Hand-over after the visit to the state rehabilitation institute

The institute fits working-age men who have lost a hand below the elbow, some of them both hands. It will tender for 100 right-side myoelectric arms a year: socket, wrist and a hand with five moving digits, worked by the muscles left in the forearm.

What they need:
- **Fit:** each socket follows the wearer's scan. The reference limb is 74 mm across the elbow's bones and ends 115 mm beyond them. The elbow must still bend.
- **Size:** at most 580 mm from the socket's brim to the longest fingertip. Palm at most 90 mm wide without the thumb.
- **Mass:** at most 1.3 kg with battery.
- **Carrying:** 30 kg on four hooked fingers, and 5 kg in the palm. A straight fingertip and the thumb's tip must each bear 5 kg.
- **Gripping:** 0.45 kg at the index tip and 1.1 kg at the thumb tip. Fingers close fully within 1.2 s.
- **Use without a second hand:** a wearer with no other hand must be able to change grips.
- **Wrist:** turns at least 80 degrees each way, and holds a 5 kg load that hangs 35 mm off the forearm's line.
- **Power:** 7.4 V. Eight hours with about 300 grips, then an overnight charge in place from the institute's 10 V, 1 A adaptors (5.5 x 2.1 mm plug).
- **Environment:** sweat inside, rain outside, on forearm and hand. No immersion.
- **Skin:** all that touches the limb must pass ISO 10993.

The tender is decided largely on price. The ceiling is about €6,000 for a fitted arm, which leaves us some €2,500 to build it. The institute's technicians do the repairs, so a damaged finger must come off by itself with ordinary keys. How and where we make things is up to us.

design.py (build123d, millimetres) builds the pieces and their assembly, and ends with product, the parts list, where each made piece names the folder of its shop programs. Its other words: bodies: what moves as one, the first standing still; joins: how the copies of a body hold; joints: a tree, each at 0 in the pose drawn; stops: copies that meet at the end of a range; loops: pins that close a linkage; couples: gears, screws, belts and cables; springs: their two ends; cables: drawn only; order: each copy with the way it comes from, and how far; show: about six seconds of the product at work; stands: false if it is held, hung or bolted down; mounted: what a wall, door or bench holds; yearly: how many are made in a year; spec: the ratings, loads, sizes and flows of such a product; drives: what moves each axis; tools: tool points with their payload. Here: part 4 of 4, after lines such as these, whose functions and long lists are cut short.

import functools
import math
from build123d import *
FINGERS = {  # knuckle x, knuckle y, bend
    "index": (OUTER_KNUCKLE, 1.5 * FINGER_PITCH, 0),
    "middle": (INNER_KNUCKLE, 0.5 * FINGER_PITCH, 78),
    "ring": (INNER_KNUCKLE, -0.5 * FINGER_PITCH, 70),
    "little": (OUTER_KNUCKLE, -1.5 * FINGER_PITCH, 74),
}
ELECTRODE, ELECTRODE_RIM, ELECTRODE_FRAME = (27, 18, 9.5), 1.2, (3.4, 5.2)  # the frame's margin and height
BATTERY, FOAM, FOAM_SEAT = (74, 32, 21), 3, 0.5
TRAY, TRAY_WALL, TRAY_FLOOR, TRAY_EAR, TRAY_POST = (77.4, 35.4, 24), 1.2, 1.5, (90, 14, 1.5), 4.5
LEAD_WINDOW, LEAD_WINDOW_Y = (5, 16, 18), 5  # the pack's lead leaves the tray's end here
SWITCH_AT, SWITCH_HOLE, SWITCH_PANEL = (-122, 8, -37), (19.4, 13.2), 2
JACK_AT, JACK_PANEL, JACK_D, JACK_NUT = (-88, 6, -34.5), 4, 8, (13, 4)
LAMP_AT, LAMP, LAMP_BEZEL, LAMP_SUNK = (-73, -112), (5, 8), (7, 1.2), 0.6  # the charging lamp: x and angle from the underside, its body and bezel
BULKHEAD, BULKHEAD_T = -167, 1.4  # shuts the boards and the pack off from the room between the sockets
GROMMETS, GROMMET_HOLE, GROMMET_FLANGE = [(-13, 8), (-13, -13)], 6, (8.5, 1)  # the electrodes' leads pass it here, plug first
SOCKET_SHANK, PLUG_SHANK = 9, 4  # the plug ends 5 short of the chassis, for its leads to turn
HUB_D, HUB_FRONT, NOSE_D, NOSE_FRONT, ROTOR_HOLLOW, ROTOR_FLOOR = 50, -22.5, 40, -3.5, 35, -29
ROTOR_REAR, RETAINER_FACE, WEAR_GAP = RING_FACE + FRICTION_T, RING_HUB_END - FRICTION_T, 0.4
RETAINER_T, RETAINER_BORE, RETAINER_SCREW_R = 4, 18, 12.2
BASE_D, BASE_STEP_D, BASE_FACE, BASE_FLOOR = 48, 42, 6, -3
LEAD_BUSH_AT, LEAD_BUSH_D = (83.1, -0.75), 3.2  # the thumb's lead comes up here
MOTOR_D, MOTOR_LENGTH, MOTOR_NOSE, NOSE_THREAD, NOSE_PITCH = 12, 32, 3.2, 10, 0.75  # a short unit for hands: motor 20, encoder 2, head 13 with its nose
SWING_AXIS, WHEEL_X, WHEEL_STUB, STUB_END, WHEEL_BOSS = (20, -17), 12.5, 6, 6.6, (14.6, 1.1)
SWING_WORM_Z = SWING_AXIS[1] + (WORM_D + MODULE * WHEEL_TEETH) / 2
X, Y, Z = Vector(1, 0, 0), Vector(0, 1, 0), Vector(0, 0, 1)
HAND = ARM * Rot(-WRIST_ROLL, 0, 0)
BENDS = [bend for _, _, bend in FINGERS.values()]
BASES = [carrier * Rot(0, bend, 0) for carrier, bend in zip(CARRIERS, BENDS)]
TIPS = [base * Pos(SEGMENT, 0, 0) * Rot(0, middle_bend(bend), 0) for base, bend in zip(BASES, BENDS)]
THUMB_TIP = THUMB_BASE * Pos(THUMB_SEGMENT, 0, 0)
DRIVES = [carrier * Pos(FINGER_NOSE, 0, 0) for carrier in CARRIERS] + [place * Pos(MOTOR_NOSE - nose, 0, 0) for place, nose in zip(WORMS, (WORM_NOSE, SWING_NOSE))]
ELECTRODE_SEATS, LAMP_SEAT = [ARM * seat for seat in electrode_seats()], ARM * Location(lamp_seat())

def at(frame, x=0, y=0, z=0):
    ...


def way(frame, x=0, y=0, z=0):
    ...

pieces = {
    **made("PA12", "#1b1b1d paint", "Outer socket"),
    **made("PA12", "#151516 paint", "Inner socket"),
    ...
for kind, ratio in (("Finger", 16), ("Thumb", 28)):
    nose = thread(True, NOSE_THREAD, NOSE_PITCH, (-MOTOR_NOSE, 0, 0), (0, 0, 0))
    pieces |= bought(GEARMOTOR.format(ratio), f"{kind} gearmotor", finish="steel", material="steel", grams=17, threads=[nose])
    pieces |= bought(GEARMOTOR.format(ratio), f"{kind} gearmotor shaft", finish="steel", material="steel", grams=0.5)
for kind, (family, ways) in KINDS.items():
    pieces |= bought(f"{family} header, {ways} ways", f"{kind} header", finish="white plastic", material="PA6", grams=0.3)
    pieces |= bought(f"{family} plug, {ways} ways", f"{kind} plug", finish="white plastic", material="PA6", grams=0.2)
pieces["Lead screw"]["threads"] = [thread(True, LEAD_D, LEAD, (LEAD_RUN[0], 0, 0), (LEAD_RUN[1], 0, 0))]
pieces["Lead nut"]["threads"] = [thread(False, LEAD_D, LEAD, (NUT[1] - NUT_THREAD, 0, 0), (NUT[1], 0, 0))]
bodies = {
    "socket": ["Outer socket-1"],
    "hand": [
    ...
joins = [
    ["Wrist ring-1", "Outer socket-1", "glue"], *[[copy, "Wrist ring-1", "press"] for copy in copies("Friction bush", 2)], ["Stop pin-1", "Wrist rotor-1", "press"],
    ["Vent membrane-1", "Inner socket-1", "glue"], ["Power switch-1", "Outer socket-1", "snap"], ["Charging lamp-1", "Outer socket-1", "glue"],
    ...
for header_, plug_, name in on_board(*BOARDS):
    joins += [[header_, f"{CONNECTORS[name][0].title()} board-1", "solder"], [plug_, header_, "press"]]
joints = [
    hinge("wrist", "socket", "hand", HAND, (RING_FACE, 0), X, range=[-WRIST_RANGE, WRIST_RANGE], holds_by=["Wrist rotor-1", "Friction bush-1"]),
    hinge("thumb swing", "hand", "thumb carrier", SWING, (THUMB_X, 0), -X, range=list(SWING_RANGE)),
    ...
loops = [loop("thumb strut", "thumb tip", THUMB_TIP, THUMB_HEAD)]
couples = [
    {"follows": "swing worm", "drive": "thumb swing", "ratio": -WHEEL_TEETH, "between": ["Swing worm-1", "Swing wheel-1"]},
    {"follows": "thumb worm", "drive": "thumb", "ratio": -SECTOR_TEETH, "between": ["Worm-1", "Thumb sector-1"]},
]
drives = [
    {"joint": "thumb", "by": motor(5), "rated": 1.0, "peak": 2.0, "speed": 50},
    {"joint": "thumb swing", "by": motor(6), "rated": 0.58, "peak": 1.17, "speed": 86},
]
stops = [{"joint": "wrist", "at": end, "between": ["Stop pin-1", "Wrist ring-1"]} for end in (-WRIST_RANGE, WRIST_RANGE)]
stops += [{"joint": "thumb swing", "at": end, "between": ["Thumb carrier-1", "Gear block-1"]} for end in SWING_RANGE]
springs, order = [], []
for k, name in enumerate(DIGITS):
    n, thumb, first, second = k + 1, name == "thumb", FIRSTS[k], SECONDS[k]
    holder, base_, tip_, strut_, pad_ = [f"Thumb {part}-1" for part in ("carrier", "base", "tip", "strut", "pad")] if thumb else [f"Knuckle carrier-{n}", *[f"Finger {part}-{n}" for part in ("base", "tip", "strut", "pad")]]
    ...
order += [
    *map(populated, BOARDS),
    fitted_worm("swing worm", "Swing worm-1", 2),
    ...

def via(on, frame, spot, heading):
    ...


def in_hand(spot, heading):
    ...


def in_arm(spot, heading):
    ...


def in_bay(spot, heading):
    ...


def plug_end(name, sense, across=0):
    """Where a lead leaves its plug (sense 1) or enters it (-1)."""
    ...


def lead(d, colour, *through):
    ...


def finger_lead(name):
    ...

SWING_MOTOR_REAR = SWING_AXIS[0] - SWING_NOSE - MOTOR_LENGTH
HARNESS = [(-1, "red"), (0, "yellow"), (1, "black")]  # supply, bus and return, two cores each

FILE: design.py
# Rails
#   BAT   2S lithium polymer pack, 7.4 V (6.0 to 8.4), 8 A: battery lead (3 + 3 cores of AWG 24, thermistor) -> 7 A fuse at its header on the charge board
#   VM    BAT through the rocker switch (2 + 2 cores of AWG 24), 0.15 A at rest and 6 A at peak: harness (2 + 2 cores of AWG 24) through the
#         coaxial wrist connector -> hand board. The switch is the stop: it cuts all six drives, and the screws and worms hold the grip
#   3V3   a regulator on the hand board (60 mA) and one on the signal board (30 mA), fed from VM and from LINK
#   LINK  VM through a resettable fuse of 0.2 A on the charge board: link lead (AWG 28) -> signal board, 30 mA
#   CHG   10 V from an adaptor of 1 A, by the jack -> 1 A fuse, diode, and a switch that opens above 11.3 V (to 30 V) -> charger of 0.67 A on the charge board -> 1 A fuse -> BAT;
#         full in 4.2 of its timer's 6 hours, and in 5.5 with the arm left on; while it is live the bus is held low and the drives sleep
# Loads
#   index, middle      DRV8411 U2 on the hand board, 1 A limit each   | each by a six-core lead (AWG 28) that also carries
#   ring, little       DRV8411 U3, 1 A limit each                     | its encoder's 3V3, return, A and B to the hand board's
#   thumb, thumb swing DRV8411 U4, 1 A limit each                     | processor; there are no brakes and no fan
#   charging lamp      three-core lead from the charger, 5 mA out of CHG, whether the arm is on or off: red while it charges, green when full,
#                      flashing red when the timer has run out; dark with the plug in, it is not charging (pack too hot or cold, fuse, wrong adaptor)
#   two electrodes     three-core leads (3V3, signal, return) -> amplifiers and processor on the signal board
#   bus                two wires from the signal board, by the link lead, the charge board and the harness, to the hand board
#   tuning             the signal board's processor is a Bluetooth module: gains, thresholds and grips are set and trained with the arm on
#   low battery        LINK is measured only while the motors rest. At 7.0 V the buzzer warns; at 6.7 V the hand starts no new grip, and keeps the rest
#                      of the charge for opening. It never opens without the wearer's command
# All three boards are lacquered. Sweat and rain that pass between the sockets stop at the bulkhead and leave by its drains.
# A flat lead is drawn as thick as it is, and cores that run side by side as one. The leads to the tray have 120 mm to spare, stowed in the socket, so that it
# is plugged outside its opening; the electrodes' leads are threaded through their frames and the bulkhead before the inner socket goes home
cables = [
    *map(finger_lead, FINGERS),
    lead(
        1.2, "grey", via("thumb carrier", DRIVES[4], (-MOTOR_NOSE - MOTOR_LENGTH, 0, 0), -X), in_hand((83.4, 15.8, -16.4), -Y),
        in_hand((81.5, 5, -14.5), (-0.15, -1, 0.3)), in_hand((LEAD_BUSH_AT[0] - 2, -0.3, -8), Z), in_hand((LEAD_BUSH_AT[0], -0.3, 10.8), Z),
        in_hand((79.2, 0, 14.65), -X), plug_end("thumb", -1),  # its cores are parted where it turns edgewise
    ),
    lead(
        1.2, "grey", in_hand((WHEEL_X, SWING_MOTOR_REAR, SWING_WORM_Z + 1.5), -Y), in_hand((WHEEL_X + 2.5, SWING_MOTOR_REAR - 4.2, SWING_WORM_Z + 5.3), (0.6, 0, 0.8)),
        in_hand((23, -32.8, 8), (1, 0.05, 0.6)),
        in_hand((34, -32.5, 12), (1, -0.03, 0.15)), in_hand((51.7, -33, 14.3), X), plug_end("swing", -1),
    ),
    *[
        lead(
            1.5, colour, in_hand((BASE_FLOOR + PLUG_SHANK, 1.6 * k - 0.5, 1), X), in_hand((BASE_FACE + 3, 1.6 * k - 0.8, 2.4), X),
            in_hand((17.3, 1.6 * k - 0.8, 2.4), X), in_hand((22.7, 2.2 * k - 0.6, 8.3), Z), plug_end("hand power", -1, -3 * k),
        )
        for k, colour in HARNESS
    ],
    *[
        lead(1.5, colour, plug_end("arm power", 1, -3 * k), in_hand((RETAINER_FACE - RETAINER_T, -2.5, 1.7 * k), (1, 0.25, 0)), in_hand((ROTOR_FLOOR - SOCKET_SHANK, 0, 1.7 * k), X))
        for k, colour in HARNESS
    ],
    *[
        lead(
            1.5, colour, in_bay((-BATTERY[0] / 2, LEAD_WINDOW_Y - 3 * k, -14), -X), in_bay((-43.5, LEAD_WINDOW_Y - 3 * k, -20.1), -Z),
            *[in_bay((x, LEAD_WINDOW_Y - 3 * k, -TRAY[2] - TRAY_POST / 2), X) for x in (-37, -14)], plug_end("battery", -1, -3.7 * k),
        )
        for k, colour in HARNESS
    ],
    *[
        lead(
            1.5, "red", plug_end("switch", 1, 1.5 * k), in_arm((-73, -2.5, -10.8 - 1.5 * k), Y), in_arm((-80, 4.5, -9 - 1.5 * k), -X),
            in_arm((SWITCH_AT[0] + 3.5 * k + 9, SWITCH_AT[1], -9.5 - 1.5 * k), -X), in_arm((SWITCH_AT[0] + 3.5 * k, SWITCH_AT[1], SWITCH_AT[2] + 17), -Z),
        )
        for k in (-1, 1)
    ],
    lead(1.5, "black", plug_end("jack", 1), in_arm((-126.5, -5, -13), Y), in_arm((-121, 0.5, -13), X), in_arm((JACK_AT[0] - 7, JACK_AT[1] - 3, -14), (1, 0.25, 0)), in_arm((*JACK_AT[:2], JACK_AT[2] + 13), -Z)),
    *[lead(0.9, colour, plug_end("link out", 1, 1.2 * k), plug_end("link in", -1, -1.2 * k)) for k, colour in HARNESS],
    lead(1.5, "black", via("socket", LAMP_SEAT, (0, 0, -LAMP[1]), -Z), in_arm((-72.5, 6.5, 4), (0, -0.3, 1)), in_arm((-73, -3, 14), -Y), plug_end("lamp", -1)),
    *[
        lead(
            1.5, "black", via("socket", seat, (ELECTRODE[0] / 2, 0, 7.7), X), in_arm((-203, 14, 33.5 * side_), (1, -0.35, -0.25 * side_)),
            in_arm((-183, -4, 23 * side_), (1, -1, -0.9 * side_)), *[in_arm((BULKHEAD + x, *spot), X) for x in (-GROMMET_FLANGE[1], BULKHEAD_T + GROMMET_FLANGE[1])], plug_end(name, -1),
        )
        for seat, spot, name, side_ in zip(ELECTRODE_SEATS, GROMMETS, ("outer electrode", "inner electrode"), (1, -1))
    ],
]


def hand_pose(fingers, swing, thumb, **more):
    """Joint values for knuckles closed by so many degrees from straight."""
    return {**{name: angle - bend for name, angle, bend in zip(FINGERS, fingers, BENDS)}, "thumb swing": swing, "thumb": thumb, **more}


product = {
    "name": "Below-elbow myoelectric arm",
    "yearly": 100,
    "pieces": pieces, "bodies": bodies, "joins": joins, "joints": joints, "stops": stops, "loops": loops, "couples": couples,
    "springs": springs, "drives": drives, "cables": cables, "order": order,
    "tools": [
        {"on": "Palm pad-1", "at": at(HAND, 85, 0, -35), "payload_kg": 5},
        {"on": "Finger pad-1", "at": at(TIPS[0], 33, 0, -8), "payload_kg": 0.45},
        {"on": "Thumb pad-1", "at": at(THUMB_TIP, 30, 0, -10), "payload_kg": 1.1},
    ],
    "show": [
        {"move": hand_pose((0, 0, 0, 0), 0, -20), "seconds": 1.2},
        {"move": {"wrist": 70, "thumb swing": 70}, "seconds": 1.2},
        {"move": hand_pose((62, 62, 30, 20), 70, 10), "seconds": 1},
        {"move": hand_pose((10, 10, 10, 10), 0, -10), "seconds": 1},
        {"move": hand_pose((88, 88, 88, 88), 0, 15), "seconds": 1},
        {"move": hand_pose(BENDS, 0, 0, wrist=0), "seconds": 1.2},
    ],
    "stands": False,
    "mounted": ["Inner socket-1"],  # on the wearer's limb
    "spec": {
        "grams": 1000,
        "volts": 7.4,
        "loads": [  # 30 kg carried: a quarter in the crook of each hooked finger, and all of it through the wrist; 5 kg on the tip of a straight finger, and on the thumb's
            *[{"on": f"Finger base-{k + 1}", "newtons": 74, "way": way(HAND, *X), "at": at(BASES[k], 30)} for k in (1, 2, 3)],
            {"on": "Finger tip-1", "newtons": 49, "way": way(TIPS[0], *Z), "at": at(TIPS[0], 30)},
            {"on": "Thumb tip-1", "newtons": 49, "way": way(THUMB_TIP, *Z), "at": at(THUMB_TIP, 28, 0, -3)},
            {"on": "Palm plate-1", "newtons": 294, "way": way(HAND, *X), "at": at(BASES[2], 30)},
        ],
    },
}
